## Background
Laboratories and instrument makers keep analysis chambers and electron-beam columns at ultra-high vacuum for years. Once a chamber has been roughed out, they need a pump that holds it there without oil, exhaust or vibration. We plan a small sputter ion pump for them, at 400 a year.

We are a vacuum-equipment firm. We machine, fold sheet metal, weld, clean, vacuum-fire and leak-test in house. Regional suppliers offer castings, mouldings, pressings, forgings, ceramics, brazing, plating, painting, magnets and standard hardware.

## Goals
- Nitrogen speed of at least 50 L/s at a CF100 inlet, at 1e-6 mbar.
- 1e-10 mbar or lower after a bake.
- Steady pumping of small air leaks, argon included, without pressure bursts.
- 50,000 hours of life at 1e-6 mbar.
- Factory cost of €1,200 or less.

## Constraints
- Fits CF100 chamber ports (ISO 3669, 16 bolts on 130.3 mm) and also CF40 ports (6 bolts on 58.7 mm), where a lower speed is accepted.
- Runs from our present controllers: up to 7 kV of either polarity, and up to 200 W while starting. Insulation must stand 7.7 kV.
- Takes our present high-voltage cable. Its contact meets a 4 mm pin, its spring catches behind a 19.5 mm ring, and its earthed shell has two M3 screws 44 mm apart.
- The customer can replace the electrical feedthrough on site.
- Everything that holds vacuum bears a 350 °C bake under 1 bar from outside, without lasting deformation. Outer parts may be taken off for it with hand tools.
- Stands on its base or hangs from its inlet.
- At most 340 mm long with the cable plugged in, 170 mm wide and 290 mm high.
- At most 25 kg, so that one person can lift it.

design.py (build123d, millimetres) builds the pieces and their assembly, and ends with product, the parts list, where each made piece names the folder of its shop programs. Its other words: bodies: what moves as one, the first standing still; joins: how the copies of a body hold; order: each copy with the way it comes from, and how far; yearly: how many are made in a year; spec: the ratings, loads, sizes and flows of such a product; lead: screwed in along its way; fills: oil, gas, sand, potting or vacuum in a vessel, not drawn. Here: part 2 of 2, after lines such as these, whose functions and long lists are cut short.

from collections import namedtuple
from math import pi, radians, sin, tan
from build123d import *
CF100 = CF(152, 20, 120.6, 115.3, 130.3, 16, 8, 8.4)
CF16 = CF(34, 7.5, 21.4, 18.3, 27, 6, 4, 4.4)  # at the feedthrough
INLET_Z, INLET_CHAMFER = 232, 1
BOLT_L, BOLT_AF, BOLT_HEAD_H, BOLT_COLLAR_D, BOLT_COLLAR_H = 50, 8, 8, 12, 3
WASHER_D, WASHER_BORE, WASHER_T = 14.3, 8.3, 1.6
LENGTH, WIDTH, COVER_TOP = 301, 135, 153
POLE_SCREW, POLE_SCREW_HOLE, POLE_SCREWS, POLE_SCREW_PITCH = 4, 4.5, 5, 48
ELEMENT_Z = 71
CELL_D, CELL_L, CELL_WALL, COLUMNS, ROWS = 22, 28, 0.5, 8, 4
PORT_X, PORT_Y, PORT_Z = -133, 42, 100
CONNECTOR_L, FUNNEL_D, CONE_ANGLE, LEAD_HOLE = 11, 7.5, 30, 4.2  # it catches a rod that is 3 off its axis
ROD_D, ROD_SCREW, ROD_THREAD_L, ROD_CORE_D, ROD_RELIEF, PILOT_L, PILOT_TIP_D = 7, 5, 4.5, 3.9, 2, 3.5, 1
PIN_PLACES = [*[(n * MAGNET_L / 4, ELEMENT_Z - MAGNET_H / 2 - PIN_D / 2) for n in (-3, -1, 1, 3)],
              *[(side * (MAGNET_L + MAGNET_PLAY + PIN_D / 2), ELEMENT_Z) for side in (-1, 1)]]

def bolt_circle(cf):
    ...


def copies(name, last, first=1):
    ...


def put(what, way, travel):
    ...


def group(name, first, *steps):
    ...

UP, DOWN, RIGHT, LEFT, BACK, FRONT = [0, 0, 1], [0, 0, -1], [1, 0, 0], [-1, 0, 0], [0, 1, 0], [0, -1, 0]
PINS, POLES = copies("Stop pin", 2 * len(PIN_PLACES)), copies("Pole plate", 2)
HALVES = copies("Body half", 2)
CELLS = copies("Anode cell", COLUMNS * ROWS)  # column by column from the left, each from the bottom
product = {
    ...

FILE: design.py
    "joins": [
        *[[pin, POLES[n // len(PIN_PLACES)], "press"] for n, pin in enumerate(PINS)],
        *[[f"Magnet-{n + 1}", POLES[n // 2], "magnet"] for n in range(4)],  # all north poles to the back
        # TIG: vacuum seams from inside, but top plate and mitre from outside, right through; bosses outside
        [*HALVES, "weld"],
        *[[piece, half, "weld"] for half in HALVES for piece in (
            "End plate-1", "Port end plate-1", "Top plate-1", "Boss-1", "Boss-2", "Screen-1", "Screen-2")],
        *[[a, b, "weld"] for a, b in (
            ("Connector-1", "Lead-1"), ("Lead-1", "Connecting bracket-1"),
            ("Top plate-1", "End plate-1"), ("Top plate-1", "Port end plate-1"),
            ("Neck-1", "Top plate-1"), ("Inlet flange-1", "Neck-1"), ("Port run-1", "Port end plate-1"),
            ("Port drop-1", "Port run-1"), ("Port flange-1", "Port drop-1"))],
        ["Sleeve-1", "Feedthrough flange-1", "weld"],  # orbital, lip to lip and right through
        *[[stud, wall, "weld"] for stud, wall in (  # by capacitor discharge, through a template
            *zip(copies("Locating pin", 2), HALVES), ("Earth stud-1", "Port end plate-1"))],
        *[[CELLS[n], CELLS[n - 1], "weld"] for n in range(len(CELLS)) if n % ROWS],  # spot welds through the cells
        *[[a, b, "weld"] for a, b in zip(CELLS[ROWS:], CELLS)],
        *[[cell, "Screen-1", "weld"] for cell in CELLS[-ROWS:]],
        *[[cell, "Screen-2", "weld"] for cell in CELLS[:ROWS]],
        ["End cover-1", "Magnet cover-1", "weld"], ["Port cover-1", "Magnet cover-2", "weld"],  # TIG stitches inside
        ["Ceramic-1", "Sleeve-1", "braze"], ["Terminal cap-1", "Ceramic-1", "braze"], ["Rod-1", "Terminal cap-1", "braze"],
        # After brazing the rod's thread is silver-plated, against seizing in a bake
    ],
    "order": [
        group("seal", "Terminal cap-1", put("Ceramic-1", UP, 10), put("Rod-1", UP, 70), put("Sleeve-1", UP, 80)),
        group("feedthrough", "@seal", put("Bolt ring-1", UP, 50), put("Feedthrough flange-1", UP, 55)),
        *[group(f"screen {n}", f"Screen-{n}", put(copies("Shield", 2 * n, 2 * n - 1), out, 15),
                put(copies("Insulator", 2 * n, 2 * n - 1), out, 15),
                put(copies("Insulator screw", 4 * n, 4 * n - 3)[::2], back, 10))
          for n, out, back in ((1, RIGHT, LEFT), (2, LEFT, RIGHT))],
        group("element", "@screen 2", *[put(cell, RIGHT, 30) for cell in CELLS], put("@screen 1", RIGHT, 30),
              put("Support bracket-1", RIGHT, 20), put(copies("Insulator screw", 4)[1::2], RIGHT, 10),
              put("Connecting bracket-1", LEFT, 20), put(copies("Insulator screw", 8, 5)[1::2], LEFT, 10),
              put("Star plate-1", FRONT, 40), put("Star plate-2", FRONT, 40), put(copies("Element screw", 4), FRONT, 30),
              put("Star plate-3", BACK, 40), put("Star plate-4", BACK, 40), put(copies("Element screw", 8, 5), BACK, 30),
              *[{"put": [f"Element nut-{n + 1}"], "path": [[0, 5 if n < 4 else -5, 0], [0, 0, 20 if n % 2 else -20]]}
                for n in range(8)]),
        group("port", "Port flange-1",
              put("Port drop-1", UP, 10), put("Port run-1", RIGHT, 30), put("Port end plate-1", RIGHT, 10)),
        group("top", "Neck-1", put("Inlet flange-1", UP, 15), put("Top plate-1", DOWN, 15)),
        group("lead", "Connector-1", put("Lead-1", UP, 10)),
        group("body", "Body half-1", put("Body half-2", FRONT, 10), put(copies("Locating pin", 2), UP, 30),
              put("End plate-1", RIGHT, 10), put("@port", LEFT, 10), put(copies("Boss", 2), DOWN, 10),
              put("Earth stud-1", LEFT, 40), put("@element", UP, 130),
              {"put": ["@lead"], "path": [[0, 0, CONNECTOR_L / 2], [32, 0, 0], [0, 0, 25]]},
              put("Port gasket-1", DOWN, 90),
              # The rod is screwed tight on its cone; the lead gives, so the knife edge turns unloaded on the gasket
              {"put": ["@feedthrough"], "path": [[0, 0, -ROD_RELIEF - ROD_THREAD_L], [0, 0, -120]],
               "lead": 0.8, "at": [PORT_X, PORT_Y, PORT_Z]},
              put("Cable disc-1", DOWN, 90), put(copies("Port screw", CF16.bolts), DOWN, 90),
              # Only now is the lead welded to the terminal, where the feedthrough holds it; its gaps are checked in sight
              put("@top", UP, 10), put("Earth nut-1", LEFT, 40)),
        group("right cover", "Magnet cover-1", put("End cover-1", RIGHT, 10)),
        group("left cover", "Magnet cover-2", put("Port cover-1", LEFT, 10)),
        {"put": ["Base plate-1"]}, put(POLES, UP, 10), put(copies("Pole screw", 2 * POLE_SCREWS), DOWN, 25),
        put(PINS[:len(PIN_PLACES)], FRONT, 20), put(PINS[len(PIN_PLACES):], BACK, 20),
        *[put(magnet, UP, 105) for magnet in copies("Magnet", 4)],
        put("@body", UP, 120), put(copies("Yoke screw", 2), DOWN, 25),
        put("@right cover", RIGHT, 160), put("@left cover", LEFT, 160),
        put(copies("Side screw", 2), FRONT, 15), put(copies("Side screw", 4, 3), BACK, 15),
        put("Inlet gasket-1", UP, 10), put("Reducer-1", UP, 10), put(copies("Washer", CF100.bolts), UP, 10),
        put(copies("Flange bolt", CF100.bolts), UP, 55),
        *[{"put": [f"Nut-{n + 1}"], "path": [[0, 0, -12], [*place.position]]}
          for n, place in enumerate(bolt_circle(CF100))],
    ],
    "fills": [{"in": "Body half-1", "of": "vacuum", "litres": 2.5}],  # once the reducer is bolted to a chamber
    "spec": {
        "mates": [["Reducer-1", "CF40 flange", [0, 0, INLET_Z + CF100.thick], UP],
                  ["Reducer-1", "CF100 flange", [0, 0, INLET_Z], DOWN],
                  ["Inlet flange-1", "CF100 flange", [0, 0, INLET_Z], UP],
                  ["Port flange-1", "CF16 flange", [PORT_X, PORT_Y, PORT_Z], DOWN],
                  ["Feedthrough flange-1", "CF16 flange", [PORT_X, PORT_Y, PORT_Z], UP]],
        "vacuum": [*HALVES, "End plate-1", "Port end plate-1", "Top plate-1", "Neck-1", "Inlet flange-1",
                   "Reducer-1", "Port run-1", "Port drop-1", "Port flange-1", "Feedthrough flange-1", "Sleeve-1",
                   "Ceramic-1", "Terminal cap-1", "Rod-1"],
        "mbar": 1e-11, "bake_c": 350,
        "grams": 21000,
        "volts": 7000, "watts": 7,  # negative DC from a separate controller, and the power at 1e-6 mbar
        "size": [LENGTH, CF100.outside, INLET_Z + CF100.thick + WASHER_T + BOLT_HEAD_H],
        "loads": [{"in": "Body half-1", "bar": -1}],  # against the air outside
        "flows": [{"of": "vacuum", "bar": -1, "in": [0, 0, INLET_Z + CF100.thick - 3],  # the gas ends in the cells
                   "out": [CELL_D / 2, 0, ELEMENT_Z - CELL_D / 2], "bore": 4}],
    },
}
